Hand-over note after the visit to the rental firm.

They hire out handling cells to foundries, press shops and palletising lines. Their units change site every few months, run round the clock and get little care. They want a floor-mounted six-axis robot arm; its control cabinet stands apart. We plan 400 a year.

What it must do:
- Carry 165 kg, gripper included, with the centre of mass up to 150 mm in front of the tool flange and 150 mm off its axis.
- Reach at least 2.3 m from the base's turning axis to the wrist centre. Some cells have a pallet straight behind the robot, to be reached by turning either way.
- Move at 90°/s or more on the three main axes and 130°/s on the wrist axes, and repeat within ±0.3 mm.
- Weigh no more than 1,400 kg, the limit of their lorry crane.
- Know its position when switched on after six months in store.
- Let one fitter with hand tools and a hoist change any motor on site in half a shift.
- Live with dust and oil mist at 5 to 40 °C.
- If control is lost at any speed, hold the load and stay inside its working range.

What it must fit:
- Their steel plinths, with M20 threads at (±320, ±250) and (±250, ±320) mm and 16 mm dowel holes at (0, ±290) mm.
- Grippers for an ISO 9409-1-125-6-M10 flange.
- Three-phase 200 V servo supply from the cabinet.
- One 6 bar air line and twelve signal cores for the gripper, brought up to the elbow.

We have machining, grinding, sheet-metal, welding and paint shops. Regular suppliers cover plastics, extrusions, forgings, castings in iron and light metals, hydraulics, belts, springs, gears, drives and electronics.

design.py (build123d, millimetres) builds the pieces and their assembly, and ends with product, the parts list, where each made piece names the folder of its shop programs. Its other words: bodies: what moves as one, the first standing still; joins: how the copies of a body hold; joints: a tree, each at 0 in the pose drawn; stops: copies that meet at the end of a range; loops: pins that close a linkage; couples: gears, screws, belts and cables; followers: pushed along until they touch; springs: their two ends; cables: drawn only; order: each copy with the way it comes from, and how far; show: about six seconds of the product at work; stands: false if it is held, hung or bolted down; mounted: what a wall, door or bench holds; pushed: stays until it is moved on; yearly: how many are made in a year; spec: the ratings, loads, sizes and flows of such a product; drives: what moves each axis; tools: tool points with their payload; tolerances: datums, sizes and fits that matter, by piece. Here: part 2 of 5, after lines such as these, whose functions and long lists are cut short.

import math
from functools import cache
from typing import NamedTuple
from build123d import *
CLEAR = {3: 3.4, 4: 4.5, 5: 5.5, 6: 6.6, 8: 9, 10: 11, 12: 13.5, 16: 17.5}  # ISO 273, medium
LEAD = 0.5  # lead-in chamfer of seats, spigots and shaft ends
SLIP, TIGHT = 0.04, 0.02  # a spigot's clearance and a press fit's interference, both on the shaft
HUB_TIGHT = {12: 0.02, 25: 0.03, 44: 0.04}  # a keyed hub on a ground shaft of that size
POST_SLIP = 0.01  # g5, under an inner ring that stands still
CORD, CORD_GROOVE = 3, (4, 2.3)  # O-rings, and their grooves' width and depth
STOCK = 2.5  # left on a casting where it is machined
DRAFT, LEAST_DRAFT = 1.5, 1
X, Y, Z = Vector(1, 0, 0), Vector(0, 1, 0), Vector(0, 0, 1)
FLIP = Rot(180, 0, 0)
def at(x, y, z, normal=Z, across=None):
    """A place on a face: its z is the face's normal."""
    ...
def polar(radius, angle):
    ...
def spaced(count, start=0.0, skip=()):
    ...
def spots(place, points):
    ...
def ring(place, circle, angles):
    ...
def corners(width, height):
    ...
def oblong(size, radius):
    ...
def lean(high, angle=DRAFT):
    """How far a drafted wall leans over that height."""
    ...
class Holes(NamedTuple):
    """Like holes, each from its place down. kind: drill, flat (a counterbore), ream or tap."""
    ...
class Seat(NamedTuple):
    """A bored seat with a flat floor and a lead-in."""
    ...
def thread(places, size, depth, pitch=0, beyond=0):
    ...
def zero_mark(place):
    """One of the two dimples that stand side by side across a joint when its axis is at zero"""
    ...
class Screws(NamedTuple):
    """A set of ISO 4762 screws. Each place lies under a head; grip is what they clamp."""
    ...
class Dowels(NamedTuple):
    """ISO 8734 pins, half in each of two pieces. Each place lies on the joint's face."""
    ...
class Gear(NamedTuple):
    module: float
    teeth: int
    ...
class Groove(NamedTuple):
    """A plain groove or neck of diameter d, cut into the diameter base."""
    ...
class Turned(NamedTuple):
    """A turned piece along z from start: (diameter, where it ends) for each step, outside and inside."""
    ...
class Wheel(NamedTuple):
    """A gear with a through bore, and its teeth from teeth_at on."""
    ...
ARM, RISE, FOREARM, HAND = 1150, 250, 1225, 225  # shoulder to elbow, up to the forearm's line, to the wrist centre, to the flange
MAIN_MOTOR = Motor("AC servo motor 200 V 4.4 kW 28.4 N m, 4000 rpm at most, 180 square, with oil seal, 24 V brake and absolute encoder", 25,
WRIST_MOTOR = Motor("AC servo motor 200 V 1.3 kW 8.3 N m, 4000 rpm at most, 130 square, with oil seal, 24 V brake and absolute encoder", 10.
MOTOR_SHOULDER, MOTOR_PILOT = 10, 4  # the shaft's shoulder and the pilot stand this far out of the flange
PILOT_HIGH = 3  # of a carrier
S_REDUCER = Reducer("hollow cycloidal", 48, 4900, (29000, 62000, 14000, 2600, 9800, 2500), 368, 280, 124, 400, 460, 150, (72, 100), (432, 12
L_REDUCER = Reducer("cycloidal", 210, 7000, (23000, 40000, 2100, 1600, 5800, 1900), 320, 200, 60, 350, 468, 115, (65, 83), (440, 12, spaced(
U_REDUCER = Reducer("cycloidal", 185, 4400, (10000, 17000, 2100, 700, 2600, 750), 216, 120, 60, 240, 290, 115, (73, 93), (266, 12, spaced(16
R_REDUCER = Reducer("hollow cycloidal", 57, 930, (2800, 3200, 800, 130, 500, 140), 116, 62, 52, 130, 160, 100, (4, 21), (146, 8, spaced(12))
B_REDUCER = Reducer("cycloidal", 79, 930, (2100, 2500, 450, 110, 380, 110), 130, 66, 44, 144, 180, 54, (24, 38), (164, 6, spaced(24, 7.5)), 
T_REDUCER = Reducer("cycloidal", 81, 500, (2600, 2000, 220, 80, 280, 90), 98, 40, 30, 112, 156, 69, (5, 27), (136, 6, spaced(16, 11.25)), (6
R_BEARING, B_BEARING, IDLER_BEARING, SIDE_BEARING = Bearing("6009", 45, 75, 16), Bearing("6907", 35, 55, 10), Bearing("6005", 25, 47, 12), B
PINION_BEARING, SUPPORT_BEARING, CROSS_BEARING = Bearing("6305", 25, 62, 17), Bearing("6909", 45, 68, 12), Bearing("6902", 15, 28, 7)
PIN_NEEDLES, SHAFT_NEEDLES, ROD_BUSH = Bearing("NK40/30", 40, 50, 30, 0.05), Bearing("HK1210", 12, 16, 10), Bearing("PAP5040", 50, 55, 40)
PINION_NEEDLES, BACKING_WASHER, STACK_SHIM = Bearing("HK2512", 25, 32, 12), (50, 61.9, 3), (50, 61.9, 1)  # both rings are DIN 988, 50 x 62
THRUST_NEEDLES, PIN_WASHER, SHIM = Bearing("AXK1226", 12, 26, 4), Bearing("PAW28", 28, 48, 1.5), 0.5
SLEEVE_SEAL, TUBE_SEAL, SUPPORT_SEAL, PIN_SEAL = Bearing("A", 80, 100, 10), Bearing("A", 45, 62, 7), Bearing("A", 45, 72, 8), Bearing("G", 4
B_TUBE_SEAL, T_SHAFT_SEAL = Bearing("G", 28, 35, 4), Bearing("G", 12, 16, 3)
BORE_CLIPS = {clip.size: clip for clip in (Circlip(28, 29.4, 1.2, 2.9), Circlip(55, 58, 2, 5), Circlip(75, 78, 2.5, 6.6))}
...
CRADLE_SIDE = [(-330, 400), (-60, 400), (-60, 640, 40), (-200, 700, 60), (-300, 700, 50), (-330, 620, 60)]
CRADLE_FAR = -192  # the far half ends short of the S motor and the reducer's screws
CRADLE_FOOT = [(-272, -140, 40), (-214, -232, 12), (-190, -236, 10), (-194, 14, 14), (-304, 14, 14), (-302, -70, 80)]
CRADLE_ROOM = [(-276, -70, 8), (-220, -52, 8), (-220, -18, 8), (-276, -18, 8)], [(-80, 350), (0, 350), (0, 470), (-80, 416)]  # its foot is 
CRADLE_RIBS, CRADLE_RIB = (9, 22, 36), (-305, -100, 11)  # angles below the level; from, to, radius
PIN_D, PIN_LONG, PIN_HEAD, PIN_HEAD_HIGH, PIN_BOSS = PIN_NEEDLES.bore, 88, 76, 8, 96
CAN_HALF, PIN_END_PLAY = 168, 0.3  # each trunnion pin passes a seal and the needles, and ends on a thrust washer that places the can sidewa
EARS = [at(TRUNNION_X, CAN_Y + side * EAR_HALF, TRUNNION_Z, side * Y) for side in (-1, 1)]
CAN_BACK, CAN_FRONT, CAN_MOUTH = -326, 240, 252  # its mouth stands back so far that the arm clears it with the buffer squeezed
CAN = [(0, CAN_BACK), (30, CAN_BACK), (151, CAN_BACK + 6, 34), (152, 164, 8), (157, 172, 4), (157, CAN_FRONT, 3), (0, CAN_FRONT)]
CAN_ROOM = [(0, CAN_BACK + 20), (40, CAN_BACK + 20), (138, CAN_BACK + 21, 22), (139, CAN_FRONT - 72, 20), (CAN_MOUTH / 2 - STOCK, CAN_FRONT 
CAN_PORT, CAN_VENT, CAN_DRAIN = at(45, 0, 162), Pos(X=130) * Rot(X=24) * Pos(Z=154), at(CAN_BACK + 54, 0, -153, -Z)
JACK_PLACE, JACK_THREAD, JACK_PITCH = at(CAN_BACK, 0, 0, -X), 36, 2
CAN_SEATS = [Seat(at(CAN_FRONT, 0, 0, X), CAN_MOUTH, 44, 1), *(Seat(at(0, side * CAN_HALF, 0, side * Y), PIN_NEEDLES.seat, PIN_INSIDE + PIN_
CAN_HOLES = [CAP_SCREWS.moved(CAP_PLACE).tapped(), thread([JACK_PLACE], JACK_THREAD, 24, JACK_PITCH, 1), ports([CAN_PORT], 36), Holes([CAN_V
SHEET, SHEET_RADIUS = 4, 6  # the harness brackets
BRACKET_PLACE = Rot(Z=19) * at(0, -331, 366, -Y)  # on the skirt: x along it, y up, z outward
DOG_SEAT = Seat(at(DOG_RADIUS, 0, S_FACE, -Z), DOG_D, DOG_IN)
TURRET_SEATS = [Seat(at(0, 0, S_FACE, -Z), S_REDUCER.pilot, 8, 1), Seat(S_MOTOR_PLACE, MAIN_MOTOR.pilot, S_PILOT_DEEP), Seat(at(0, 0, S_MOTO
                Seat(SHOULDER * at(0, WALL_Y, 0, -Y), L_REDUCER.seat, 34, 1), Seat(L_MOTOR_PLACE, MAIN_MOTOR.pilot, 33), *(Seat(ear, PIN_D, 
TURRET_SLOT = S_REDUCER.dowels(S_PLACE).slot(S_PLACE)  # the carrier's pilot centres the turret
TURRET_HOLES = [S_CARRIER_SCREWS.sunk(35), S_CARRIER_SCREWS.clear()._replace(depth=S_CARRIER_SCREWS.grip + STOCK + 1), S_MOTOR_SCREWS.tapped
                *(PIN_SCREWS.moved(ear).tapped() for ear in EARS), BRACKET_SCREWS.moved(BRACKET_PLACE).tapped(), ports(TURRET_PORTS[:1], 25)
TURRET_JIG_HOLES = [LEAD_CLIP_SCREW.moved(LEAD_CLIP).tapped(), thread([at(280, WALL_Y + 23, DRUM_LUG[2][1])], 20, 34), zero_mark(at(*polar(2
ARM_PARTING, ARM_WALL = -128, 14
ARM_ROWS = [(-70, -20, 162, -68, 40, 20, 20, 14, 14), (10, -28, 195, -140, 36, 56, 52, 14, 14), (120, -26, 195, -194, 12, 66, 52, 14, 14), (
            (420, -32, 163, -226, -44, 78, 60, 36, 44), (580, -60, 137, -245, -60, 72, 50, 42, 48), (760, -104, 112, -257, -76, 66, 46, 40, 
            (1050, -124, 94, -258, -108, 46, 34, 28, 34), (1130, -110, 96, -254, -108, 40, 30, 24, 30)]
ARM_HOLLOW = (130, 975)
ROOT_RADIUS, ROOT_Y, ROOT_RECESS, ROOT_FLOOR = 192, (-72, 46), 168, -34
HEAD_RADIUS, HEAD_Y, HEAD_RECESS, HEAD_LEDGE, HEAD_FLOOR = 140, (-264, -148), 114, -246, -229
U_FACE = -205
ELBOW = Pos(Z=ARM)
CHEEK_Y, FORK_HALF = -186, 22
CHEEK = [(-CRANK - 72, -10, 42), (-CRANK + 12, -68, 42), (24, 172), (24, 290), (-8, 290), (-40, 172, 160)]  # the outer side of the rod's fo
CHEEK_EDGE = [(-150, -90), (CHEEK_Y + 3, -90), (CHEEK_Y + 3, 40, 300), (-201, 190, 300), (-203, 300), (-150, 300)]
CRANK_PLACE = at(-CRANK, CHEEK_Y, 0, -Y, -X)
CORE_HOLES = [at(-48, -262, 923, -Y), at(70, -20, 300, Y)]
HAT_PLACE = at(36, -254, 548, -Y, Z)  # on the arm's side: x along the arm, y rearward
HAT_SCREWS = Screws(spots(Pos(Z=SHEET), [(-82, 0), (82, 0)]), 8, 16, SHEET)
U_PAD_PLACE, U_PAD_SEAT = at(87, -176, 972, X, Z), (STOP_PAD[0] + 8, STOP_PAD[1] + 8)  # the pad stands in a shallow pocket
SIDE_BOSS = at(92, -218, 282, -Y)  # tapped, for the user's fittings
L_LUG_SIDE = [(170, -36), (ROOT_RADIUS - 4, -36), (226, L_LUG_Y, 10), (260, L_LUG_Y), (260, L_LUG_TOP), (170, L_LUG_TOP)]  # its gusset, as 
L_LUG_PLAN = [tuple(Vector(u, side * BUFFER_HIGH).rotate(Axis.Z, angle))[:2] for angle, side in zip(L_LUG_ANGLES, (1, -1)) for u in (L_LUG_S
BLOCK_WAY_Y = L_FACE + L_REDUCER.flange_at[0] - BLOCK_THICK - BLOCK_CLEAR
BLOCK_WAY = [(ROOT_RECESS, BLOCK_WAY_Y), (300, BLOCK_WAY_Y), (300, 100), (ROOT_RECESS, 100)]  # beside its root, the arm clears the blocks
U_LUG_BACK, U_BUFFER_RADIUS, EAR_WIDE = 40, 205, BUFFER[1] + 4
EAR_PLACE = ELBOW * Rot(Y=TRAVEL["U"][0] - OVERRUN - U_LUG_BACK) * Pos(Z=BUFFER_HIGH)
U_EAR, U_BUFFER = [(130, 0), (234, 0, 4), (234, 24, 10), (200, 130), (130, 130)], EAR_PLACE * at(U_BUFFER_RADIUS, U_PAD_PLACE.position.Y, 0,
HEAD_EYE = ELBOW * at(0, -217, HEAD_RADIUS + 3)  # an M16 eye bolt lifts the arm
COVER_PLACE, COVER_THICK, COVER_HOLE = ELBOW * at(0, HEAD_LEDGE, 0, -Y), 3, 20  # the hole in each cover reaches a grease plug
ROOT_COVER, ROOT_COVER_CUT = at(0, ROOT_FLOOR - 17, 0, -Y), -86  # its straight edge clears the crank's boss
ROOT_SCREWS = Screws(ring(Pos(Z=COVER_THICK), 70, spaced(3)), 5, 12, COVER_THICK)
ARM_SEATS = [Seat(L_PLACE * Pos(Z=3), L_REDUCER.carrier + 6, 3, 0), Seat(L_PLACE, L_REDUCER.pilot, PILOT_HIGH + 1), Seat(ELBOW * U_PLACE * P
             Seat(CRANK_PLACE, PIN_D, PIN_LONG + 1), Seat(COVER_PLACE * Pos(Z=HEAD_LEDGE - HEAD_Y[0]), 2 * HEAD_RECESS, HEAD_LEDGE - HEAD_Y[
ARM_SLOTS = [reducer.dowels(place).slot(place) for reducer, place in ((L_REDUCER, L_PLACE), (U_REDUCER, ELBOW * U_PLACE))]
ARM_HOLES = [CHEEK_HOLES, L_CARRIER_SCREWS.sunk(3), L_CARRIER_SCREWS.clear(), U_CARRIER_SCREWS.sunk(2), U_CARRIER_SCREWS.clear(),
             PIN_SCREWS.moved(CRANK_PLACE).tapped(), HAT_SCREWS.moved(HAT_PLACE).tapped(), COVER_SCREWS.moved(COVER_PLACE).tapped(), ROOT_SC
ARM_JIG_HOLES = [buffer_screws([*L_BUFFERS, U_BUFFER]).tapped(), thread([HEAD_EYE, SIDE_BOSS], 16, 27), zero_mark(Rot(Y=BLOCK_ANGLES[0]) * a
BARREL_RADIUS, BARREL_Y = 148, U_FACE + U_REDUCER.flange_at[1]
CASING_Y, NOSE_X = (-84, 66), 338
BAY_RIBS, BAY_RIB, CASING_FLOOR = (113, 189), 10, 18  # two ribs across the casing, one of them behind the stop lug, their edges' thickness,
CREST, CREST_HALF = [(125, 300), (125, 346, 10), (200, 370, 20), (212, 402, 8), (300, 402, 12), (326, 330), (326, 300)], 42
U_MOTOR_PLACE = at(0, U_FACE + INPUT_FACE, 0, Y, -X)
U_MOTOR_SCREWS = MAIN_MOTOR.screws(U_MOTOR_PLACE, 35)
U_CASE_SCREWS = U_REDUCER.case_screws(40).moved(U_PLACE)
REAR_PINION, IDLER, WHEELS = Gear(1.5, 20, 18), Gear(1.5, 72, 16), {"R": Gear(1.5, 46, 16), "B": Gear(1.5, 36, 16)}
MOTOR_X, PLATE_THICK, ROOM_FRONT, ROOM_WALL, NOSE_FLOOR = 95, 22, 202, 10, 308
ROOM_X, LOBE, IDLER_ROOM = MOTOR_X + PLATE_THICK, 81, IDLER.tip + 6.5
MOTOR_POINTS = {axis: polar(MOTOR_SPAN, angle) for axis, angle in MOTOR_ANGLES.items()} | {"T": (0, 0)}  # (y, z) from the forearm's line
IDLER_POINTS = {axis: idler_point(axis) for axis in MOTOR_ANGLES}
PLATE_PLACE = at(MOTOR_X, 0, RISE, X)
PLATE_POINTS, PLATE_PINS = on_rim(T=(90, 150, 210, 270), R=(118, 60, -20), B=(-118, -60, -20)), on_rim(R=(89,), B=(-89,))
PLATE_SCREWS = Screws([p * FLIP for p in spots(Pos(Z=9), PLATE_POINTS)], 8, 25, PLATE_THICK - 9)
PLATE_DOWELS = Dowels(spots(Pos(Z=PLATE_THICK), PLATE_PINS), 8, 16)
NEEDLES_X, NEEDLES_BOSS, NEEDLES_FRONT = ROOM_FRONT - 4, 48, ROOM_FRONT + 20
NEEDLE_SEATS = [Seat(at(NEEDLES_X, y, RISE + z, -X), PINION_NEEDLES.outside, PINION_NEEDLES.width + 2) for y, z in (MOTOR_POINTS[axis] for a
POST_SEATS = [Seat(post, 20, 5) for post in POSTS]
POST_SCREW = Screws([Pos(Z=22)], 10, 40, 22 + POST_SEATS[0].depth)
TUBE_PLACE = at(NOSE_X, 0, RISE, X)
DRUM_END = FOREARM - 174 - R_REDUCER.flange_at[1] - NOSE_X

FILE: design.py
TUBE_SPIGOT, TUBE_SPIGOT_LONG, R_BEARING_IN = 86, 85, 7  # the spigot runs on into the gear room and holds the R tube's bearing
TUBE = [(0, -TUBE_SPIGOT_LONG), (TUBE_SPIGOT / 2 + STOCK, -TUBE_SPIGOT_LONG), (TUBE_SPIGOT / 2 + STOCK, 0), (73, 0, 2), (71, 156, 12), (61, 176, 16), (59, 572, 10), (81, 584, 12), (81, DRUM_END, 2), (0, DRUM_END)]
BULKHEAD, BULKHEAD_BORE = (548, 564), 54  # its seal keeps the grease in the R reducer
TUBE_ROOM = [(0, -TUBE_SPIGOT_LONG - 10), (30, -TUBE_SPIGOT_LONG - 10), (30, 40, 10), (57, 60, 10), (57, 146, 10), (48, 170, 10), (47, BULKHEAD[0], 8), *((BULKHEAD_BORE / 2, z) for z in BULKHEAD), (44, BULKHEAD[1], 6), (46, 580, 10), (62.5, 598, 4), (62.5, DRUM_END + 10), (0, DRUM_END + 10)]
TUBE_SCREWS = Screws([p * FLIP for p in ring(Pos(Z=NOSE_FLOOR + 2 - NOSE_X), 114, spaced(8, 22.5))], 12, 50, NOSE_X - NOSE_FLOOR - 2)
TUBE_DOWEL = Dowels(ring(Location(), 114, [90]), 8, 16)
R_PLACE = at(-174, 0, 0, -X)  # from the wrist centre
R_CASE_SCREWS = R_REDUCER.case_screws(30).moved(Pos(FOREARM, 0, RISE) * R_PLACE)
TUBE_PORT = at(0, 84, 604, Y)  # grease goes in behind the R reducer and leaves in front of it, by the wrist body
TUBE_SEATS = [Seat(at(0, 0, DRUM_END), R_REDUCER.body, 82), Seat(at(0, 0, -TUBE_SPIGOT_LONG, -Z), R_BEARING.seat, R_BEARING_IN + R_BEARING.width), Seat(at(0, 0, BULKHEAD[1]), TUBE_SEAL.outside, TUBE_SEAL.width + 1)]
TUBE_GROOVE = BORE_CLIPS[R_BEARING.outside].beside(R_BEARING_IN - TUBE_SPIGOT_LONG, -1)
TUBE_HOLES = [TUBE_SCREWS.tapped(), TUBE_DOWEL.reamed(FLIP), R_CASE_SCREWS.moved(TUBE_PLACE.inverse()).tapped(), ports([TUBE_PORT], 24), zero_mark(Rot(Z=90) * at(81, 0, DRUM_END - 8, X))]

GUIDE_PLACE, GUIDE_HIGH = Pos(0, -90, 114), 94  # the harness guide; its path is its inner face, in plan
GUIDE_PATH = [(196, -SHEET), (288, -SHEET), (280, -84), (234, -248), (84, -248)]
GUIDE_SIDE = [(310, 0), (310, GUIDE_HIGH), (134, GUIDE_HIGH), (84, 66), (84, 22), (100, 0)]
GUIDE_ROOF = [(287, -36), (282, -84, 8), (235.5, -250, 8), (136, -250), (136, -184, 6), (184, -184, 20), (216, -36, 6)]
# The leads cross the casing by a window that takes their motor plugs; a split grommet then closes round them, and the guide, which is notched, goes on last
WINDOW_PLACE, WINDOW_SIZE, WINDOW_CORNER, GROMMET_BORE = at(246, CASING_Y[0] + CASING_FLOOR, 138, -Y), (80, 52), 14, 44
GUIDE_NOTCH = [(180, -10), (272, -10), (272, 54, 8), (180, 54)]
GUIDE_SCREWS = Screws([at(x, -SHEET, 74, -Y) for x in (212, 246)], 8, 20, SHEET)
GUIDE_CLIP = Pos(146, -248, 33) * at(0, 0, 0, Y, Vector(-0.44, 0, 0.9))
CLIP_SCREW = Screws([Pos(CLIP_LUG, 0, 2 * CLIP_BAND)], 6, 16, 2 * CLIP_BAND + SHEET)
CLIP_NUT = Pos(CLIP_LUG, 0, -SHEET) * FLIP


def clip_holes(clips):
    return [CLIP_SCREW.moved(clip).clear() for clip in clips]


OUTLET_PLACE = at(ROOM_FRONT + ROOM_WALL + 8, 165, 178, X)  # the bracket for the user's air and signals, on the gear room's front
OUTLET_PATH, OUTLET_WIDE = [(0, 46), (0, 0), (40, 0)], 60
OUTLET_SCREWS = Screws(spots(Pos(Z=SHEET), [(26, -16), (26, 16)]), 6, 12, SHEET)
USER_OUTLETS = [at(0, y, 29, -X) for y in (-15, 15)]
OUTLET_TAPS = thread(USER_OUTLETS, USER_THREAD, SHEET + 3, USER_PITCH)
CREST_TOP = at(256, 0, CREST[4][1])
ELBOW_PORTS = [CREST_TOP, Rot(Y=3) * at(BARREL_RADIUS + 4, -92, 0, X)]
ELBOW_SEATS = [Seat(at(0, BARREL_Y, 0, -Y), U_REDUCER.seat, 24, 1), Seat(U_MOTOR_PLACE, MAIN_MOTOR.pilot, 33), Seat(TUBE_PLACE, TUBE_SPIGOT, 33), *NEEDLE_SEATS]
ELBOW_HOLES = [U_CASE_SCREWS.tapped(), U_MOTOR_SCREWS.tapped(), PLATE_SCREWS.moved(PLATE_PLACE).tapped(), PLATE_DOWELS.moved(PLATE_PLACE).reamed(FLIP),
               TUBE_SCREWS.moved(TUBE_PLACE).sunk(3), TUBE_SCREWS.moved(TUBE_PLACE).clear()._replace(depth=TUBE_SCREWS.grip + STOCK + 1), TUBE_DOWEL.moved(TUBE_PLACE).reamed(),
               GUIDE_SCREWS.moved(GUIDE_PLACE).tapped(), ports(ELBOW_PORTS[:1], 28), ports(ELBOW_PORTS[1:], 38), thread(spots(CREST_TOP, [(-26, 0), (26, 0)]), 12, 18)]  # the two on the crest lift the upper arm
ELBOW_JIG_HOLES = [OUTLET_SCREWS.moved(OUTLET_PLACE).tapped(), zero_mark(Rot(Y=-135) * at(BARREL_RADIUS + 0.5, -104, 0, X))]

# ---------------------------------------------------------------- wrist drive, along the forearm's line

# Each of the three shafts is held along its axis at one end only and slides in a spline or square at the other, so it may grow as it warms,
# and the wrist comes off as a unit once the R reducer's screws are out. The tubes are straightened to 0.3 before they are ground.
PINION_X = MOTOR_X + MOTOR_SHOULDER
WHEEL_X = {"B": 158, "R": 178}  # where the teeth begin
B_TUBE_X, R_TUBE_X, T_SHAFT_X = 188, 226, 149  # the shafts' rear ends
R_BEARING_X, B_BEARINGS = NOSE_X - TUBE_SPIGOT_LONG + R_BEARING_IN, (183, 209)  # the B wheel runs in two bearings inside the R wheel
B_CLIP_X = B_BEARINGS[1] + B_BEARING.width
R_SPLINE, B_SPLINE = Gear(1, 42, 26, 0.1), Gear(1, 24, 34, 0.1)
T_SQUARE, T_SQUARE_LONG, T_SOCKET = 10, 22, 10.04  # DIN 10, and the coupling's broached hole
RUN_OUT = 12  # for the hob
R_TUBE_D, R_TUBE_BORE, R_TUBE_END, R_SOCKET, R_SOCKET_D, R_SUN_BORE = 50, 34, 44, 30, 54, 32
R_TUBE_LONG = FOREARM + R_PLACE.position.X - R_REDUCER.length - R_SOCKET + R_SPLINE.width - R_TUBE_X
B_TUBE_D, B_TUBE_BORE, T_SHAFT_D = B_TUBE_SEAL.bore, 15, SHAFT_NEEDLES.bore
B_MITRE, T_MITRE = Gear(2.5, 22, 9), Gear(2, 20, 9)
B_MITRE_HUB, T_MITRE_HUB = (36, 31, 50), (24, 13, 27)  # diameter; from and to, measured from the apex
MITRE_WEB = 5  # joins a recessed mitre's rim to its hub, behind the recess
B_MITRE_BORE, T_MITRE_BORE = PINION_BEARING.journal - HUB_TIGHT[PINION_BEARING.bore], T_SHAFT_D - HUB_TIGHT[T_SHAFT_D]  # N7 and P7
# Two bearings, so that the B tube doesn't whirl. The front one stands on a square-edged washer; the shim behind the rear one is picked to fill the seat
PINION_BEARINGS = (B_MITRE_HUB[2] + SHIM, -R_PLACE.position.X - PILOT_HIGH - STACK_SHIM[2] - PINION_BEARING.width)  # from the apex
SPACER_LONG = PINION_BEARINGS[1] - PINION_BEARINGS[0] - PINION_BEARING.width
B_TUBE_LONG, T_SHAFT_LONG = FOREARM - B_MITRE_HUB[1] - B_TUBE_X, FOREARM - T_MITRE_HUB[1] - T_SHAFT_X
NEEDLES_DEEP = 150  # the T shaft runs in a pair of needle bearings at each end, with grease between them; it would whirl at about 5,000 rpm, and runs at 3,240
# Lip rings keep each room's grease from running along the shafts: one in the R tube's front end, and one in each end of the B tube
B_SEAL_X, SEAL_ROOM = R_TUBE_X + R_TUBE_LONG - B_TUBE_SEAL.width - 1, T_SHAFT_SEAL.width + 1.5
SHAFT_NEEDLES_AT = (SEAL_ROOM, NEEDLES_DEEP - SHAFT_NEEDLES.width, B_TUBE_LONG - NEEDLES_DEEP, B_TUBE_LONG - SEAL_ROOM - SHAFT_NEEDLES.width)
T_CLIP_X = B_TUBE_X - SHIM - 0.1  # the shim behind the B tube is picked to leave the T shaft this much end float
R_TUBE_KEY, B_TUBE_KEY, T_SHAFT_KEY = 16, B_TUBE_LONG - 10.5, T_SHAFT_LONG - 7
SIDE_GEAR, SIDE_IDLER, SIDE_GEAR_Y = Gear(1.5, 24, 12), Gear(1.5, 40, 13), 77
CROSS_X = 2 * (SIDE_GEAR.radius + SIDE_IDLER.radius)
CROSS_KEYS, CROSS_BEARINGS = (T_MITRE_HUB[1] + 7, SIDE_GEAR_Y + 6), (31, 63)
CARTRIDGE_Y, CARTRIDGE_FLANGE, CARTRIDGE_LIP = (28, 67, 75), 66, 24
CARTRIDGE_SCREWS = Screws(ring(Pos(Z=CARTRIDGE_Y[1] + 3.5), 56, spaced(4, 45)), 4, 10, 3.5)  # outside the side gear, which is pressed on at the bench
CIRCLIP_Y = CROSS_BEARINGS[1] + CROSS_BEARING.width
CARTRIDGE_D = SUPPORT_BEARING.bore + 1
SIDE_END, SIDE_PIN_IN = SIDE_GEAR_Y + SIDE_GEAR.width, 14
SIDE_BEARING_Y = SIDE_END - SIDE_BEARING.width


def seat_long(motor):
    """Of a hub on a motor's shaft, against its shoulder."""
    return motor.reach - MOTOR_SHOULDER + 1


def end_screw(motor):
    """The screw that holds a pinion, from the shaft's shoulder outward."""
    clamped, length = motor.end_screw
    return Screws([Pos(Z=seat_long(motor) + clamped)], motor.screw, length, clamped + 1)


# The wrist motors' pinions and the coupling have one hub: a blind seat, whose keyway ends in a relief
HUB_D, HUB_LONG = 40, seat_long(WRIST_MOTOR) + WRIST_MOTOR.end_screw[0]
HUB_SEAT = Seat(FLIP, WRIST_MOTOR.shaft + TIGHT, seat_long(WRIST_MOTOR))
HUB_RELIEF = Groove(29, WRIST_MOTOR.shaft, HUB_SEAT.depth - 4, HUB_SEAT.depth)
PINION_AT = {axis: x - 1 - PINION_X for axis, x in WHEEL_X.items()}
PINION_BLANKS = {axis: Turned(0, [(HUB_D, HUB_LONG), (2 * REAR_PINION.tip, z + REAR_PINION.width), (PINION_NEEDLES.bore, NEEDLES_X + PINION_NEEDLES.width + 0.5 - PINION_X)],
                              grooves=[Groove(25, 2 * REAR_PINION.tip, HUB_LONG, z)]) for axis, z in PINION_AT.items()}
COUPLING = Turned(0, [(HUB_D, HUB_LONG), (20, T_SHAFT_X + T_SQUARE_LONG - 2 - PINION_X)])
COUPLING_BORE = Seat(Pos(Z=COUPLING.end), T_SQUARE, COUPLING.end - HUB_SEAT.depth)
SET_SCREW, SET_SCREW_AT = 6, 18  # bears on the motor's key
SET_SCREW_PLACE = at(WRIST_MOTOR.shaft / 2 - WRIST_MOTOR.key.in_shaft + WRIST_MOTOR.key.height + SET_SCREW, 0, SET_SCREW_AT, X)
SET_SCREW_HOLE = thread([at(HUB_D / 2, 0, SET_SCREW_AT, X)], SET_SCREW, 12)

S_PINION_AT, IDLER_LONG, R_WHEEL_LONG = 38, WHEEL_X["R"] + IDLER.width - WHEEL_X["B"], R_BEARING_X - WHEEL_X["R"]
S_PINION_END, B_WHEEL_LONG, B_SOCKET_AT = S_PINION_AT + S_PINION.width, R_TUBE_X - 2 - WHEEL_X["B"], B_TUBE_X - 2 - WHEEL_X["B"]
S_WASHER = (CLEAR[MAIN_MOTOR.screw], 44, MAIN_MOTOR.end_screw[0])  # ISO 7094
GEARS = {"S pinion": Wheel(S_PINION, S_PINION_AT, Turned(0, [(52, S_PINION_AT), (2 * S_PINION.tip, S_PINION_END)], [(MAIN_MOTOR.shaft + TIGHT, S_PINION_END)]), (MAIN_MOTOR.shaft, MAIN_MOTOR.key, 0, S_PINION_END)),
         # the R idler is the B idler turned end for end
         "Idler": Wheel(IDLER, 0, Turned(0, [(2 * IDLER.tip, IDLER.width), (58, IDLER_LONG)], [(IDLER_BEARING.seat, IDLER_BEARING.width), (42, IDLER_LONG - IDLER_BEARING.width), (IDLER_BEARING.seat, IDLER_LONG)])),
         "R wheel": Wheel(WHEELS["R"], 0, Turned(0, [(2 * WHEELS["R"].tip, WHEELS["R"].width), (64, R_WHEEL_LONG - 9), (54, R_WHEEL_LONG)], [(B_BEARING.seat, B_CLIP_X - WHEEL_X["R"]), (50, R_TUBE_X - WHEEL_X["R"]), (R_TUBE_END, R_WHEEL_LONG)],
                                                 [BORE_CLIPS[B_BEARING.outside].beside(B_BEARINGS[0] - WHEEL_X["R"], -1)]), (R_TUBE_END, TUBE_KEY, R_TUBE_X - WHEEL_X["R"], R_WHEEL_LONG)),
         "B wheel": Wheel(WHEELS["B"], 0, Turned(0, [(2 * WHEELS["B"].tip, WHEELS["B"].width), (40, B_BEARINGS[0] - WHEEL_X["B"]), (B_BEARING.journal, B_WHEEL_LONG)], [(28, B_SOCKET_AT), (B_SPLINE.bore, B_WHEEL_LONG)],
                                                 [SHAFT_CLIPS[B_BEARING.bore].beside(B_CLIP_X - WHEEL_X["B"])]), socket=(B_SPLINE, B_SOCKET_AT, B_WHEEL_LONG)),
         "Side gear": Wheel(SIDE_GEAR, 0, Turned(0, [(2 * SIDE_GEAR.tip, SIDE_GEAR.width)], [(T_SHAFT_D, SIDE_GEAR.width)]), (T_SHAFT_D, SMALL_KEY, 0, SIDE_GEAR.width)),
         "Side idler": Wheel(SIDE_IDLER, 0, Turned(0, [(2 * SIDE_IDLER.tip, SIDE_IDLER.width)], [(30, SIDE_IDLER.width - SIDE_BEARING.width), (SIDE_BEARING.seat, SIDE_IDLER.width)]))}
IDLER_AT = WHEEL_X["B"] - ROOM_X
POST_CLIP_AT = IDLER_AT + IDLER_LONG + 0.1
POST = Turned(0.5 - POST_SEATS[0].depth, [(POST_SEATS[0].d - TIGHT, 0), (40, IDLER_AT - 2), (31, IDLER_AT), (IDLER_BEARING.bore - POST_SLIP, POST_CLIP_AT + 3.9)], grooves=[SHAFT_CLIPS[IDLER_BEARING.bore].beside(POST_CLIP_AT)])
POST_HOLES = [POST_SCREW.sunk(POST.end - POST_SCREW.places[0].position.Z), POST_SCREW.clear()]
WHEEL_SPACER = Turned(0, [(41, B_BEARINGS[1] - B_BEARINGS[0] - B_BEARING.width)], [(B_BEARING.bore + 0.2, B_BEARINGS[1] - B_BEARINGS[0] - B_BEARING.width)])
R_HUB_D, R_SEAL_LONG, R_SPLINE_AT = R_TUBE_END + HUB_TIGHT[R_TUBE_END], 24, R_TUBE_LONG - R_SPLINE.width
R_TUBE = Turned(0, [(R_HUB_D, R_BEARING_X - R_TUBE_X), (R_BEARING.journal, R_BEARING_X + R_BEARING.width - R_TUBE_X), (R_TUBE_D, R_SPLINE_AT - RUN_OUT - R_SEAL_LONG), (TUBE_SEAL.bore, R_SPLINE_AT - RUN_OUT), (2 * R_SPLINE.tip, R_TUBE_LONG)],
                [(R_TUBE_BORE, B_SEAL_X - R_TUBE_X), (B_TUBE_SEAL.outside, R_TUBE_LONG)], [Groove(39, 2 * R_SPLINE.tip, R_SPLINE_AT - RUN_OUT, R_SPLINE_AT)])
B_TUBE = Turned(0, [(2 * B_SPLINE.tip, B_SPLINE.width + RUN_OUT), (B_TUBE_D, B_TUBE_LONG + B_MITRE_HUB[1] - PINION_BEARINGS[1] - PINION_BEARING.width), (PINION_BEARING.journal, B_TUBE_LONG)],
                [(SHAFT_NEEDLES.outside, SHAFT_NEEDLES.width), (B_TUBE_BORE, B_TUBE_LONG - SHAFT_NEEDLES.width), (SHAFT_NEEDLES.outside, B_TUBE_LONG)], [Groove(21, 2 * B_SPLINE.tip, B_SPLINE.width, B_SPLINE.width + RUN_OUT)])
B_TUBE_SEATS = Holes([FLIP, Pos(Z=B_TUBE_LONG)], SHAFT_NEEDLES.outside, NEEDLES_DEEP, "ream")
T_SHAFT = Turned(0, [(T_SHAFT_D, T_SHAFT_LONG)], grooves=[SHAFT_CLIPS[T_SHAFT_D].beside(T_CLIP_X - T_SHAFT_X, -1)])
T_FLATS = [Rot(Z=angle) * at(T_SQUARE / 2, 0, 0, X, Z) for angle in spaced(4)]
CROSS_SHAFT = Turned(T_MITRE_HUB[1], [(T_SHAFT_D, T_MITRE_HUB[2] + SHIM), (CROSS_BEARING.journal, CROSS_BEARINGS[0] + CROSS_BEARING.width), (18.5, CROSS_BEARINGS[1]), (CROSS_BEARING.journal, SIDE_GEAR_Y), (T_SHAFT_D + HUB_TIGHT[T_SHAFT_D], SIDE_END)])
CARTRIDGE = Turned(CARTRIDGE_Y[0], [(SUPPORT_BEARING.journal, 54), (CARTRIDGE_D - SLIP, CARTRIDGE_Y[1]), (CARTRIDGE_FLANGE, CARTRIDGE_Y[2])], [(CARTRIDGE_LIP, CROSS_BEARINGS[0]), (CROSS_BEARING.seat, CARTRIDGE_Y[2])],
                   [BORE_CLIPS[CROSS_BEARING.outside].beside(CIRCLIP_Y)])
CARTRIDGE_HOLES = [CARTRIDGE_SCREWS.sunk(CARTRIDGE_Y[2] - CARTRIDGE_Y[1] - CARTRIDGE_SCREWS.grip), CARTRIDGE_SCREWS.clear()]
SIDE_PIN = Turned(CARTRIDGE_Y[2] - SIDE_PIN_IN, [(SIDE_BEARING.bore + 2 * TIGHT, CARTRIDGE_Y[2]), (20, SIDE_BEARING_Y), (SIDE_BEARING.bore - POST_SLIP, SIDE_END + 3)], grooves=[SHAFT_CLIPS[SIDE_BEARING.bore].beside(SIDE_END)])

# ---------------------------------------------------------------- wrist and hand

KNUCKLE_RADIUS, KNUCKLE_Y, NECK_RADIUS = 58, (-42, 52), 40
R_FACE = R_PLACE.position.X
NECK = [(0, R_FACE), (62, R_FACE, 2), (62, -150, 5), (NECK_RADIUS, -138, 14), (NECK_RADIUS, -20), (0, -20)]
KNUCKLE_ROOM, NECK_CORED, SUPPORT_CORED = 32, 56, 58
B_PLACE = at(0, KNUCKLE_Y[0], 0, -Y)
R_CARRIER_SCREWS = R_REDUCER.carrier_screws(100).moved(R_PLACE)
B_CARRIER_SCREWS = B_REDUCER.carrier_screws(60).moved(B_PLACE)
SPACER = Turned(0, [(PINION_BEARING.outside - 0.1, SPACER_LONG)], [(54, SPACER_LONG)])
INNER_SPACER = Turned(0, [(32, SPACER_LONG)], [(PINION_BEARING.bore + 0.2, SPACER_LONG)])
SUPPORT_Y = KNUCKLE_Y[1] - SUPPORT_SEAL.width - 1  # the support bearing's outer face; a shaft seal lies outside it
R_WAY = Pos(-40, 0)  # the R carrier is open here, in front of a crank
# Grease goes in at the knuckle, through the mitres and the B reducer, and out by the wrist cover; the second port is the R reducer's outlet
WRIST_PORTS = [at(0, 0, -KNUCKLE_RADIUS, -Z), R_PLACE * at(-NECK[1][0], 0, -12, -X)]
WRIST_SEATS = [Seat(R_PLACE, PINION_BEARING.seat, -R_FACE - PINION_BEARINGS[0] + BACKING_WASHER[2]), Seat(R_PLACE, 59, -R_FACE - 40, 0), Seat(B_PLACE, B_REDUCER.pilot, PILOT_HIGH + 1),
               Seat(at(0, KNUCKLE_Y[1], 0, Y), SUPPORT_SEAL.outside, KNUCKLE_Y[1] - SUPPORT_Y - 0.5), Seat(at(0, SUPPORT_Y + 0.5, 0, Y), SUPPORT_BEARING.seat, SUPPORT_BEARING.width + 0.5)]
WRIST_HOLES = [R_CARRIER_SCREWS.tapped(), B_CARRIER_SCREWS.tapped(), R_REDUCER.dowels(R_PLACE).slipped(), B_REDUCER.dowels(B_PLACE).slipped(), Holes([R_PLACE * R_WAY], 6, 12), ports(WRIST_PORTS[:1], 27), ports(WRIST_PORTS[1:], 20),
               zero_mark(at(R_FACE + 8, 0, NECK[1][0])), zero_mark(at(-108, -NECK_RADIUS, 0, -Y))]

CHEEK_RADIUS, HAND_Y, SLOT_Y = 100, (KNUCKLE_Y[0] - B_REDUCER.flange_at[0], SIDE_END + 4), (KNUCKLE_Y[0] - 3, KNUCKLE_Y[1] + 3)
HAND_END = 172
# x, the two sides, the half height at each, corner radius
HAND_ROWS = [(20, -64, 60, 92, 54, 16), (70, -64, 64, 80, 60, 30), (112, -65, 67, 70, 66, 50), (140, -67, 67, 68, 68, 64), (162, -67, 67, 68, 68, 65)]
COLLAR = [(0, 150), (66, 150), (77, 159, 4), (77, HAND_END), (0, HAND_END)]
SLOT_CLEAR = NECK_RADIUS + 3  # the fork's slot clears the neck at both ends of the bend
GEAR_CASE_RADIUS, GEAR_POCKET = 63, 52.5
BEVEL_ROOM = [(0, 72), (12, 72, 8), (36, 100, 12), (36, 122.5, 3), (19.5, 123), (19.5, HAND_END), (0, HAND_END)]
T_PLACE = at(HAND_END + T_REDUCER.flange_at[1], 0, 0, -X)
B_CASE_SCREWS = B_REDUCER.case_screws(20, behind=True, sunk=6.5).moved(B_PLACE)
T_CASE_SCREWS = T_REDUCER.case_screws(20, sunk=10).moved(T_PLACE)
CARTRIDGES = [at(x, 0, 0, Y) for x in (0, CROSS_X)]
SIDE_PLACE = at(CROSS_X / 2, 0, 0, Y)
LID_PLACE, LID_THICK = at(0, HAND_Y[1], 0, Y), 4
LID_SCREWS = Screws(spots(Pos(Z=LID_THICK), [(-41, 41), (-41, -41), (CROSS_X / 2, 54), (CROSS_X / 2, -54), (CROSS_X + 41, 41), (CROSS_X + 41, -41)]), 4, 12, LID_THICK)
HAND_PORTS = [at(114, -70, 0, -Y), at(0, SIDE_GEAR_Y + 7, -GEAR_CASE_RADIUS, -Z)]  # grease goes in behind the T reducer, and leaves past the side gears or through the reducer and its carrier's plug
T_PORT = Pos(Z=-PILOT_HIGH) * FLIP
GREASE_WAY = Holes([at(118, CARTRIDGE_Y[2], 33, Y)], 8, 70)

HAND_SEATS = [Seat(at(0, HAND_Y[0], 0, -Y), B_REDUCER.body, 25), Seat(at(HAND_END, 0, 0, X), T_REDUCER.body, 43), Seat(at(HAND_END - 43, 0, 0, X), 46, 7, 0),
              *(Seat(place * Pos(Z=HAND_Y[1]), 2 * radius, HAND_Y[1] - CARTRIDGE_Y[2], 0) for place, radius in zip([*CARTRIDGES, SIDE_PLACE], (GEAR_POCKET, GEAR_POCKET, SIDE_IDLER.tip + 2.5))),
              *(Seat(place * Pos(Z=CARTRIDGE_Y[2]), CARTRIDGE_FLANGE + 1, CARTRIDGE_Y[2] - CARTRIDGE_Y[1], 0) for place in CARTRIDGES),
              *(Seat(place * Pos(Z=CARTRIDGE_Y[1]), CARTRIDGE_D, depth) for place, depth in zip(CARTRIDGES, (14, 59)))]
HAND_HOLES = [B_CASE_SCREWS.tapped(), T_CASE_SCREWS.tapped(), LID_SCREWS.moved(LID_PLACE).tapped(), *(CARTRIDGE_SCREWS.moved(place).tapped() for place in CARTRIDGES), GREASE_WAY, ports(HAND_PORTS[:1], 36), thread(HAND_PORTS[1:], PORT_THREAD, 14, PORT_PITCH),
              Holes([SIDE_PLACE * Pos(Z=CARTRIDGE_Y[2])], SIDE_BEARING.bore, SIDE_PIN_IN + 0.5, "ream"), zero_mark(at(-CHEEK_RADIUS, -56, 0, -X)), zero_mark(at(HAND_END - 5, 0, COLLAR[-2][0]))]
DOME_PLACE = at(0, HAND_Y[0], 0, -Y)
DOME_LAND = B_REDUCER.flange_at[1] - B_REDUCER.flange_at[0]
DOME_OUTSIDE = [(CHEEK_RADIUS, 0.5), (CHEEK_RADIUS, 25, 7), (81, 27, 3), (78, 40, 6), (0, 40)]
DOME_BORE, DOME_GROOVE = B_REDUCER.body + 0.3, (B_REDUCER.body + 2 * CORD_GROOVE[1], 19, 19 + CORD_GROOVE[0])  # an O-ring seals on the reducer, inside all screws
DOME_INSIDE = [(B_REDUCER.flange / 2 + 0.1, 0.5), (B_REDUCER.flange / 2 + 0.1, DOME_LAND), (DOME_BORE / 2 + LEAD, DOME_LAND), (DOME_BORE / 2, DOME_LAND + LEAD), (DOME_BORE / 2, 34), (0, 34)]
DOME_SCREWS = Screws(ring(Pos(Z=21), 168, spaced(3)), 4, 12, 21 - DOME_LAND)
DOME_PORT = Pos(Z=DOME_OUTSIDE[-1][1])
DOME_HOLES = [DOME_SCREWS.sunk(19), DOME_SCREWS.clear(), thread([DOME_PORT], PORT_THREAD, 9, PORT_PITCH)]

TOOL_D, TOOL_THICK = 160, HAND - T_PLACE.position.X  # ISO 9409-1-125-6-M10: 160 h8 outside, an 80 H7 recess, six M10 and the pin holes on a circle of 125
TOOL_PILOT, TOOL_PILOT_DEEP, TOOL_CIRCLE = 80, 8, 125
TOOL = Turned(0, [(TOOL_D - TIGHT, TOOL_THICK)], [(T_REDUCER.pilot, PILOT_HIGH + 1), (24, TOOL_THICK - TOOL_PILOT_DEEP), (TOOL_PILOT, TOOL_THICK)])
TOOL_SCREWS = T_REDUCER.carrier_screws(20, 7.5).moved(FLIP)
TOOL_HOLES = [TOOL_SCREWS.sunk(TOOL_THICK - TOOL_PILOT_DEEP - TOOL_SCREWS.grip), TOOL_SCREWS.clear(), T_REDUCER.dowels(FLIP).slipped(), thread(ring(Pos(Z=TOOL_THICK), TOOL_CIRCLE, spaced(6, 30)), 10, 15),
              Holes(ring(Pos(Z=TOOL_THICK), TOOL_CIRCLE, [0, 180]), 10, 10, "ream"), zero_mark(at(0, TOOL_D / 2, 6, Y))]

# ---------------------------------------------------------------- features, used inside a piece's BuildPart

CUT, COMMON = Mode.SUBTRACT, Mode.INTERSECT
STANDING = (Align.CENTER, Align.CENTER, Align.MIN)


def rounded(before, corner, after):
    """Start, middle and end of the arc that rounds a corner (u, v, radius)."""
    here = Vector(corner[:2])
    back, on = ((Vector(p[:2]) - here).normalized() for p in (before, after))
    half = math.radians(back.get_angle(on)) / 2
    leg = corner[2] / math.tan(half)
    return here + back * leg, here + (back + on).normalized() * (corner[2] / math.sin(half) - corner[2]), here + on * leg


def outline(points):
    """A flat face through (u, v) or (u, v, corner radius)."""
    turning = sum(a[0] * b[1] - a[1] * b[0] for a, b in zip(points, [*points[1:], points[0]]))
    points = points if turning > 0 else points[::-1]
    bends = [rounded(points[k - 1], p, points[(k + 1) % len(points)]) if len(p) > 2 else (Vector(p),) for k, p in enumerate(points)]
    rim = []
    for bend, following in zip(bends, [*bends[1:], bends[0]]):
        if len(bend) > 1:
            rim.append(Edge.make_three_point_arc(*bend))
        if (following[0] - bend[-1]).length > 1e-4:
            rim.append(Edge.make_line(bend[-1], following[0]))
    return Face(Wire(rim))


def turned(profile, place=Location(), mode=Mode.ADD):
    """Revolves a half section of (radius, z) about the place's z."""
    revolve(place * (Plane.XZ * outline(profile)), Axis(place.position, Plane(place).z_dir), mode=mode)


def slab(shape, place, high, mode=Mode.ADD, taper=0):
    """Extrudes a face, or an outline's points, from the place along its z."""
    face = outline(shape) if isinstance(shape, list) else shape
    extrude(place * face, high, Plane(place).z_dir, taper=taper, mode=mode)


def rod(d, z0, z1, place=Location(), mode=Mode.ADD):
    with Locations(place * Pos(Z=min(z0, z1))):
        Cylinder(d / 2, abs(z1 - z0), align=STANDING, mode=mode)


def boss(d, deep, place):
    """A drafted boss whose top is the place."""
    turned([(0, 0), (d / 2, 0, 2), (d / 2 + deep * math.tan(math.radians(2 * DRAFT)), -deep), (0, -deep)], place)


def pad(length, width, deep, place):
    """A drafted pad whose top is the place."""
    grow = 2 * deep * math.tan(math.radians(2 * DRAFT))
    loft([place * Pos(Z=z) * outline([(*c, 6) for c in corners(length + g, width + g)]) for z, g in ((-deep, grow), (0, 0))])


def side_view(y):
    """The plane of (x, z) outlines at y; it extrudes toward -y."""
    return at(0, y, 0, -Y)


def hole_profile(holes):
    """Half section of one hole; a thread is plain, at its major diameter."""
    r, cone = holes.d / 2, 1 / math.tan(math.radians(holes.point / 2))
    pilot, deep = {"tap": (tap_drill(holes) / 2, holes.depth + holes.beyond), "ream": (r - 0.1, holes.depth + 1)}.get(holes.kind, (r, holes.depth))
    steps = [(r, -holes.depth)] + ([(pilot, -holes.depth), (pilot, -deep)] if pilot < r else [])
    return [(0, 0), (r, 0), *steps, (0, -deep - (0 if holes.kind == "flat" else pilot * cone))]


def tap_drill(holes):
    return math.floor((holes.d - holes.pitch) * 10 + 0.5) / 10


def seat_profile(seat):
    r = seat.d / 2
    mouth = [(r + seat.lead, 0), (r, -seat.lead)] if seat.lead else [(r, 0)]
    return [(0, 0), *mouth, (r, -seat.depth), (0, -seat.depth)]


def cutter(profile):
    return Solid.revolve(Plane.XZ * outline(profile), 360, Axis.Z)


def drill(*sets):
    tools = [cutter(hole_profile(holes)) for holes in sets]
    add([place * tool for tool, holes in zip(tools, sets) for place in holes.places], mode=CUT)


def bore(*seats):
    add([seat.place * cutter(seat_profile(seat)) for seat in seats], mode=CUT)


def slot(*slots):
    """Each with its lead-in."""
    for size in slots:
        slab(key_outline(size), size.place, -size.depth, CUT)
        slab(key_outline(size), size.place * Pos(Z=-LEAD), LEAD, CUT, -45)


def groove(*grooves):
    for d, base, z0, z1 in grooves:
        mouth = (base + math.copysign(1, base - d)) / 2
        turned([(d / 2, z0), (mouth, z0), (mouth, z1), (d / 2, z1)], mode=CUT)


def blank(piece):
    """A turned piece with its grooves."""
    turned(piece.profile())
    groove(*piece.grooves)


def flank(gear, teeth, radius):
    """Half the angle that an involute tooth of 20 degrees fills at that radius."""
    pitch, pressure = gear.module * teeth / 2, math.radians(20)
    there = math.acos(min(pitch * math.cos(pressure) / radius, 1))
    return math.degrees((math.pi * gear.module - gear.backlash) / (4 * pitch) + math.tan(pressure) - pressure - math.tan(there) + there)


def teeth_outline(gear, addendum=1.0):
    """A spur gear with a tooth on +x."""
    root, tip, pitch = gear.radius - 1.25 * gear.module, gear.radius + addendum * gear.module, 360 / gear.teeth
    foot = max(root, gear.radius * math.cos(math.radians(20)))
    half = flank(gear, gear.teeth, foot)
    rising, falling = ([polar(r, side * flank(gear, gear.teeth, r)) for r in (foot, (foot + tip) / 2, tip)] for side in (-1, 1))
    with BuildLine(mode=Mode.PRIVATE) as tooth:
        ThreePointArc(*rising)
        ThreePointArc(rising[-1], (tip, 0), falling[-1])
        ThreePointArc(*falling[::-1])
        ThreePointArc(polar(root, half), polar(root, pitch / 2), polar(root, pitch - half))
        if foot > root:
            Line(polar(root, -half), rising[0])
            Line(falling[0], polar(root, half))
    return Face(Wire([Rot(Z=angle) * edge for angle in spaced(gear.teeth) for edge in tooth.edges()]))


def cut_teeth(gear, start):
    """Cuts the gaps of a gear or spline out of its blank."""
    gaps = Face(Wire.make_circle(gear.tip + gear.module), [teeth_outline(gear, 1.1).outer_wire()])
    slab(gaps, Pos(Z=start), gear.width, CUT)


def socket_outline(spline):
    return teeth_outline(spline._replace(backlash=0), 1.25)


def spline_socket(spline, z0, z1):
    slab(socket_outline(spline), Pos(Z=z0), z1 - z0, CUT)


# ---------------------------------------------------------------- base


def four_corners(corner):
    half = corner + [(-x, y, r) for x, y, r in corner[::-1]]
    return half + [(-x, -y, r) for x, y, r in half]


@cache
def base_outside():
    with BuildPart() as base:
        slab(four_corners(FOOT), Location(), FOOT_HIGH, taper=2 * DRAFT)
        fillet(base.edges().group_by(Axis.Z)[-1], 6)
        turned(DRUM)
        with BuildPart() as box:
            slab(BOX_SIDE, side_view(BOX_HALF + 10), 2 * BOX_HALF + 20)
            slab([(-BOX_HALF - 4, 0), (BOX_HALF + 4, 0), (BOX_HALF - 6, 400), (-BOX_HALF + 6, 400)], at(BOX_BACK - 1, 0, 0, X), 300, COMMON)
            fillet([e for e in box.edges() if abs(e.center().Y) > BOX_HALF - 10 and e.center().Z > 100 and BOX_BACK + 1 < e.center().X < -200], 8)
        for point in ANCHOR_POINTS:
            boss(ANCHOR_BOSS, 12, Pos(*point, ANCHOR_TOP))
        for point in LIFT_POINTS:
            boss(LIFT_BOSS, 12, Pos(*point, ANCHOR_TOP))
        pad(26, 26, 20, BASE_PORT)
        pad(SLIDE_HOUSING[0] - 4, SLIDE_HOUSING[1], 40, SLIDE_PLACE)
    return base.part


@cache
def base_room():
    with BuildPart() as room:
        turned(BASE_WELL)
        rod(SLEEVE_D + 30, FLOOR_Z - 4, FLOOR_Z, mode=CUT)
        turned(BASE_CELLAR)
        slab(four_corners(FOOT_RECESS), Pos(Z=-10), FOOT_RECESS_DEEP + 10, taper=2 * DRAFT)
        rod(SLEEVE_D - 2 * STOCK, 100, FLOOR_Z + 5)
        slab(BOX_ROOM, side_view(BOX_MOUTH[0] / 2), BOX_MOUTH[0])
        slab(corners(BOX_MOUTH[0] + 2, 200), ENTRY_PLACE, -ENTRY_WALL, CUT)
        slab([(*c, 12) for c in corners(*ENTRY_SIZE)], ENTRY_PLACE * Pos(Z=1), -ENTRY_WALL - 2)
        rod(EARTH_BOSS, 0, -14, EARTH_PLACE, CUT)
    return room.part


def cord_groove():
    with BuildSketch() as flat:
        offset(outline(PANEL_CORD), CORD_GROOVE[0] / 2)
        offset(outline(PANEL_CORD), -CORD_GROOVE[0] / 2, mode=CUT)
    return flat.face()


def make_base():
    with BuildPart() as base:
        add(base_outside())
        add(base_room(), mode=CUT)
        bore(*BASE_SEATS)
        slab(cord_groove(), PANEL, -CORD_GROOVE[1], CUT)
        drill(*BASE_HOLES, *BASE_JIG_HOLES)
    return base.part


def make_stop_housing():
    with BuildPart() as housing:
        slab(corners(*SLIDE_HOUSING[:2]), Location(), SLIDE_HOUSING[2])
        slab(oblong(SLIDE_ROOM, SLIDE_CORNER), Location(), SLIDER_FOOT[2] + SLIDE_PLAY, CUT)
        slab(oblong(SLIDE_SLOT, SLIDE_CORNER), Location(), SLIDE_HOUSING[2], CUT)
        for well in SLIDE_WELLS:
            slab(oblong(SLIDE_WELL, SLIDE_CORNER), well, SLIDE_HOUSING[2], CUT)
        drill(*SLIDE_HOLES)
    return housing.part


def slider_outline(size):
    return outline([(*c, 3) for c in corners(*size[:2])])


def make_stop_slider():
    with BuildPart() as slider:
        for size in (SLIDER_FOOT, SLIDER_FINGER):
            slab(slider_outline(size), Location(), size[2])
        drill(buffer_screws(S_BUFFERS).tapped())
    return slider.part


# ---------------------------------------------------------------- turret


def trough(radius, z):
    """A U, open at the top, about the balancer's plane."""
    return [(CAN_Y - radius, 800), (CAN_Y - radius, z - radius, radius - 1), (CAN_Y + radius, z - radius, radius - 1), (CAN_Y + radius, 800)]


def buttress(plan, side):
    with BuildPart(mode=Mode.PRIVATE) as block:
        slab(plan, Pos(Z=S_FACE), 300)
        slab(side, at(-340, 0, 0, X), 680, COMMON)
    return block.part


@cache
def turret_outside():
    with BuildPart() as turret:
        turned(TABLE)
        with BuildPart() as nose:
            slab(NOSE, Pos(Z=S_FACE), TABLE_TOP - 3 - S_FACE, taper=DRAFT)
            fillet(nose.edges().group_by(Axis.Z)[-1], 8)
        pad(MAIN_MOTOR.square, MAIN_MOTOR.square, 24, S_MOTOR_PLACE)
        pad(104, 32, 40, BRACKET_PLACE)
        with BuildPart() as wall:
            slab(PEDESTAL, side_view(WALL_Y + PEDESTAL_THICK), PEDESTAL_THICK)
            slab(DRUM_CHIN, side_view(WALL_Y + 24), 24)
            slab(DRUM_LUG, side_view(WALL_Y + 46), 46)
            turned(SHOULDER_DRUM, SHOULDER * at(0, 0, 0, Y))
        add(buttress(BUTTRESS_PLAN, BUTTRESS_SIDE))
        rod(2 * SHOULDER_DRUM[-2][0] + 8, 0, 60, L_MOTOR_PLACE, CUT)
        with BuildPart() as cradle:
            slab(trough(CRADLE_OUTER, CRADLE_Z), at(-340, 0, 0, X), 300)
            slab(CRADLE_SIDE, side_view(100), 500, COMMON)
            slab([(CRADLE_FAR, 100), (CRADLE_FAR, CAN_Y + 40, 30), (0, CAN_Y - 60), (0, 100)], Pos(Z=390), 400, CUT)
            start, end, r = CRADLE_RIB
            for angle in CRADLE_RIBS:
                y, z = polar(CRADLE_OUTER - 2, 180 + angle)
                turned([(0, start), (r, start, r - 2), (r, end, r - 2), (0, end)], at(0, CAN_Y + y, CRADLE_Z + z, X))
            for ear in EARS:
                boss(PIN_BOSS, 30, ear)
            slab(CRADLE_FOOT, Pos(Z=TABLE_TOP - 19), 135)
            slab(trough(CRADLE_INNER, CRADLE_Z - CRADLE_DROP), at(-340, 0, 0, X), 300, CUT)
    return turret.part


@cache
def turret_room():
    with BuildPart() as room:
        turned(TABLE_POCKET)
        for angle, thick in TABLE_RIBS.items():
            slab(corners(160, thick), Rot(Z=angle) * Pos(255, 0, S_FACE + 4), 80, CUT)
        rod(DOG_BOSS, 20, -80, DOG_SEAT.place, CUT)
        turned([(0, S_FACE - 10), (S_REDUCER.pilot / 2 - STOCK, S_FACE - 10), (S_REDUCER.pilot / 2 - STOCK, GEAR_ROOM_TOP, 12), (0, GEAR_ROOM_TOP)])
        add([buttress(*BUTTRESS_ROOM), buttress(*CRADLE_ROOM)])
        turned(PINION_ROOM, S_MOTOR_PLACE)
        rod(SLEEVE_D + 8, GEAR_ROOM_TOP - 5, S_MOTOR_PLACE.position.Z + 10)
        rod(L_REDUCER.body - 2 * STOCK, WALL_Y - 10, WALL_Y + 34 - STOCK, SHOULDER * at(0, 0, 0, Y))
        rod(MAIN_MOTOR.pilot - 2 * STOCK, 10, -45, L_MOTOR_PLACE)
        turned(CABLE_EYE_BORE, at(CABLE_EYE[0], WALL_Y, CABLE_EYE[1], Y))
        for ear in EARS:
            rod(PIN_D - 2 * STOCK, 10, -65, ear)
    return room.part


def make_turret():
    with BuildPart() as turret:
        add(turret_outside())
        add(turret_room(), mode=CUT)
        bore(*TURRET_SEATS, DOG_SEAT)
        drill(*TURRET_HOLES, *TURRET_JIG_HOLES)
        slot(TURRET_SLOT)
    return turret.part


def block_outline():
    with BuildSketch() as flat:
        with Locations((-RING_RADIUS, 0)):
            Circle(BLOCK_RADII[1])
            Circle(BLOCK_RADII[0], mode=CUT)
            Polygon((0, 0), *(polar(2 * RING_RADIUS, side * BLOCK_HALF) for side in (-1, 1)), align=None, mode=COMMON)
    return flat.face()


def make_stop_block():
    with BuildPart() as block:
        slab(block_outline(), Location(), BLOCK_THICK)
        drill(*BLOCK_HOLES)
    return block.part


# ---------------------------------------------------------------- lower arm


def arm_section(z, rear, front, outer, inner, *legs, wall=0):
    """A chamfered box, widest at the parting, with draft to both sides."""
    rear, front, outer, inner = rear + wall, front - wall, outer + wall, inner - wall
    front_x, front_y, rear_x, rear_y = (max(leg - 0.6 * wall, 14) for leg in legs)
    small = max((14 if z > 900 or z < 0 else 24) - wall / 2, 10)
    high = inner - small
    mid = min(max(ARM_PARTING, outer + front_y + 8), high - 5)
    points = [(front, mid), (front - lean(high - mid), high, 10), (front - small - 2, inner, 10), (rear + small + 2, inner, 10), (rear + lean(high - mid), high, 10), (rear, mid),
              (rear + lean(mid - outer - rear_y), outer + rear_y, 12), (rear + rear_x, outer, 12), (front - front_x, outer, 12), (front - lean(mid - outer - front_y), outer + front_y, 12)]
    return Pos(Z=z) * outline(points)


def arm_row(z):
    """The row at height z, between its neighbours."""
    a, b = next((a, b) for a, b in zip(ARM_ROWS, ARM_ROWS[1:]) if a[0] <= z <= b[0])
    return [u + (v - u) * (z - a[0]) / (b[0] - a[0]) for u, v in zip(a, b)]


@cache
def arm_outside():
    along_y = at(0, 0, 0, Y)
    with BuildPart() as arm:
        loft([arm_section(*row) for row in ARM_ROWS])
        turned(BLOCK_WAY, along_y, CUT)
        turned([(0, ROOT_Y[0]), (ROOT_RADIUS, ROOT_Y[0], 8), (ROOT_RADIUS - 2, ROOT_Y[1], 4), (0, ROOT_Y[1])], along_y)
        rod(2 * ROOT_RECESS, ROOT_FLOOR, -300, along_y, CUT)
        with BuildPart():
            slab(L_LUG_PLAN, along_y * Pos(Z=-100), 200)
            turned(L_LUG_SIDE, along_y, COMMON)
        with BuildPart():
            slab(CHEEK, side_view(CAN_Y - FORK_HALF), 50)
            slab(CHEEK_EDGE, at(-300, 0, 0, X), 400, COMMON)
        for screw in ROOT_SCREWS.moved(ROOT_COVER).places:
            boss(18, 20, screw * Pos(Z=-COVER_THICK))
        boss(PIN_BOSS - 14, 8, CRANK_PLACE)
        boss(PIN_BOSS - 8, ROOT_FLOOR + 4 - CAN_Y - FORK_HALF, at(-CRANK, CAN_Y + FORK_HALF, 0, -Y))
        turned([(0, HEAD_Y[0]), (HEAD_RADIUS - 3, HEAD_Y[0], 10), (HEAD_RADIUS, HEAD_Y[1]), (0, HEAD_Y[1])], ELBOW * along_y)
        rod(2 * BARREL_RADIUS + 12, HEAD_Y[1], 0, ELBOW * along_y, CUT)
        slab(U_EAR, EAR_PLACE * side_view(U_PAD_PLACE.position.Y + EAR_WIDE / 2), EAR_WIDE)
        boss(36, 20, HEAD_EYE)
        for place in HAT_SCREWS.moved(HAT_PLACE).places:
            pad(36, 50, 30, place * Pos(Z=-SHEET))
        for place in CORE_HOLES:
            boss(CORE_HOLE + 16, 16, place)
        boss(34, 24, SIDE_BOSS)
        slab(oblong(U_PAD_SEAT, 12), U_PAD_PLACE, 20, CUT)
    return arm.part


@cache
def arm_room():
    along_y, (low, high) = at(0, 0, 0, Y), ARM_HOLLOW
    with BuildPart() as room:
        loft([arm_section(*row, wall=ARM_WALL) for row in (arm_row(low), *(row for row in ARM_ROWS if low < row[0] < high), arm_row(high))])
        rod(2 * ROOT_RADIUS + 4, -300, 100, along_y, CUT)
        rod(2 * BLOCK_WAY[1][0], BLOCK_WAY_Y - ARM_WALL, 100, along_y, CUT)
        slab(oblong([size + 2 * ARM_WALL for size in U_PAD_SEAT], 20), U_PAD_PLACE * Pos(Z=10), -38, CUT)
        rod(34, 0, -40, SIDE_BOSS, CUT)
        for place in HAT_SCREWS.moved(HAT_PLACE).places:
            boss_room = place * Pos(Z=-SHEET)
            rod(30, 0, -32, boss_room, CUT)
        for place in CORE_HOLES:
            rod(CORE_HOLE - 2 * STOCK, 10, -45, place)
        rod(PIN_D - 2 * STOCK, 10, CHEEK_Y - ROOT_FLOOR + 6, CRANK_PLACE)
        turned([(0, L_FACE + 3), (L_REDUCER.body / 2 + 3, L_FACE + 3, 4), (L_REDUCER.body / 2 + 4, 60), (0, 60)], along_y)
        turned([(0, U_FACE + 3), (U_REDUCER.body / 2 + 3, U_FACE + 3, 4), (U_REDUCER.body / 2 + 4, -130), (0, -130)], ELBOW * along_y)
        inner, ledge = HEAD_RECESS - 17, HEAD_LEDGE - STOCK
        turned([(0, HEAD_FLOOR), (inner, HEAD_FLOOR, 2), (inner + 1, ledge), (HEAD_RECESS - STOCK, ledge), (HEAD_RECESS - STOCK, -275), (0, -275)], ELBOW * along_y)
    return room.part


def make_lower_arm():
    with BuildPart() as arm:
        add(arm_outside())
        add(arm_room(), mode=CUT)
        bore(*ARM_SEATS)
        drill(*ARM_HOLES, *ARM_JIG_HOLES)
        slot(*ARM_SLOTS)
    return arm.part

# ---------------------------------------------------------------- balancer castings


@cache
def can_outside():
    with BuildPart() as can:
        turned(CAN, at(0, 0, 0, X))
        for seat in CAN_SEATS[1:]:
            boss(84, 24, seat.place)
        boss(34, 28, CAN_PORT)
    return can.part


@cache
def can_room():
    with BuildPart() as room:
        turned(CAN_ROOM, at(0, 0, 0, X))
        for seat in CAN_SEATS[1:]:
            rod(76, 0, CAN_MOUTH / 2 - CAN_HALF, seat.place, CUT)
        rod(JACK_THREAD - 8, 10, -30, JACK_PLACE)
    return room.part


def make_balancer_can():
    with BuildPart() as can:
        add(can_outside())
        add(can_room(), mode=CUT)
        bore(*CAN_SEATS)
        drill(*CAN_HOLES)
    return can.part


# ---------------------------------------------------------------- elbow housing, motor plate and forearm


def lobes(radius, bosses=0):
    """The outline round the three wrist motors' gears."""
    with BuildSketch() as flat:
        with Locations(*MOTOR_POINTS.values()):
            Circle(radius)
        with Locations(*IDLER_POINTS.values()):
            Circle(IDLER_ROOM + radius - LOBE)
        Polygon(*[MOTOR_POINTS[axis] for axis in "TBR"], align=None)
        if bosses:
            with Locations(*PLATE_POINTS, *PLATE_PINS):
                Circle(bosses)
        offset(amount=8)
        offset(amount=-8)
    return flat.face()


def grown(points, by):
    return Face(outline(points).outer_wire().offset_2d(by))


def drafted(shape, sides, mode=Mode.ADD):
    """Extrudes an outline of (x, z) from the parting at y = 0 to both sides, with draft."""
    for y in sides:
        slab(shape, side_view(0), -y, mode, DRAFT)
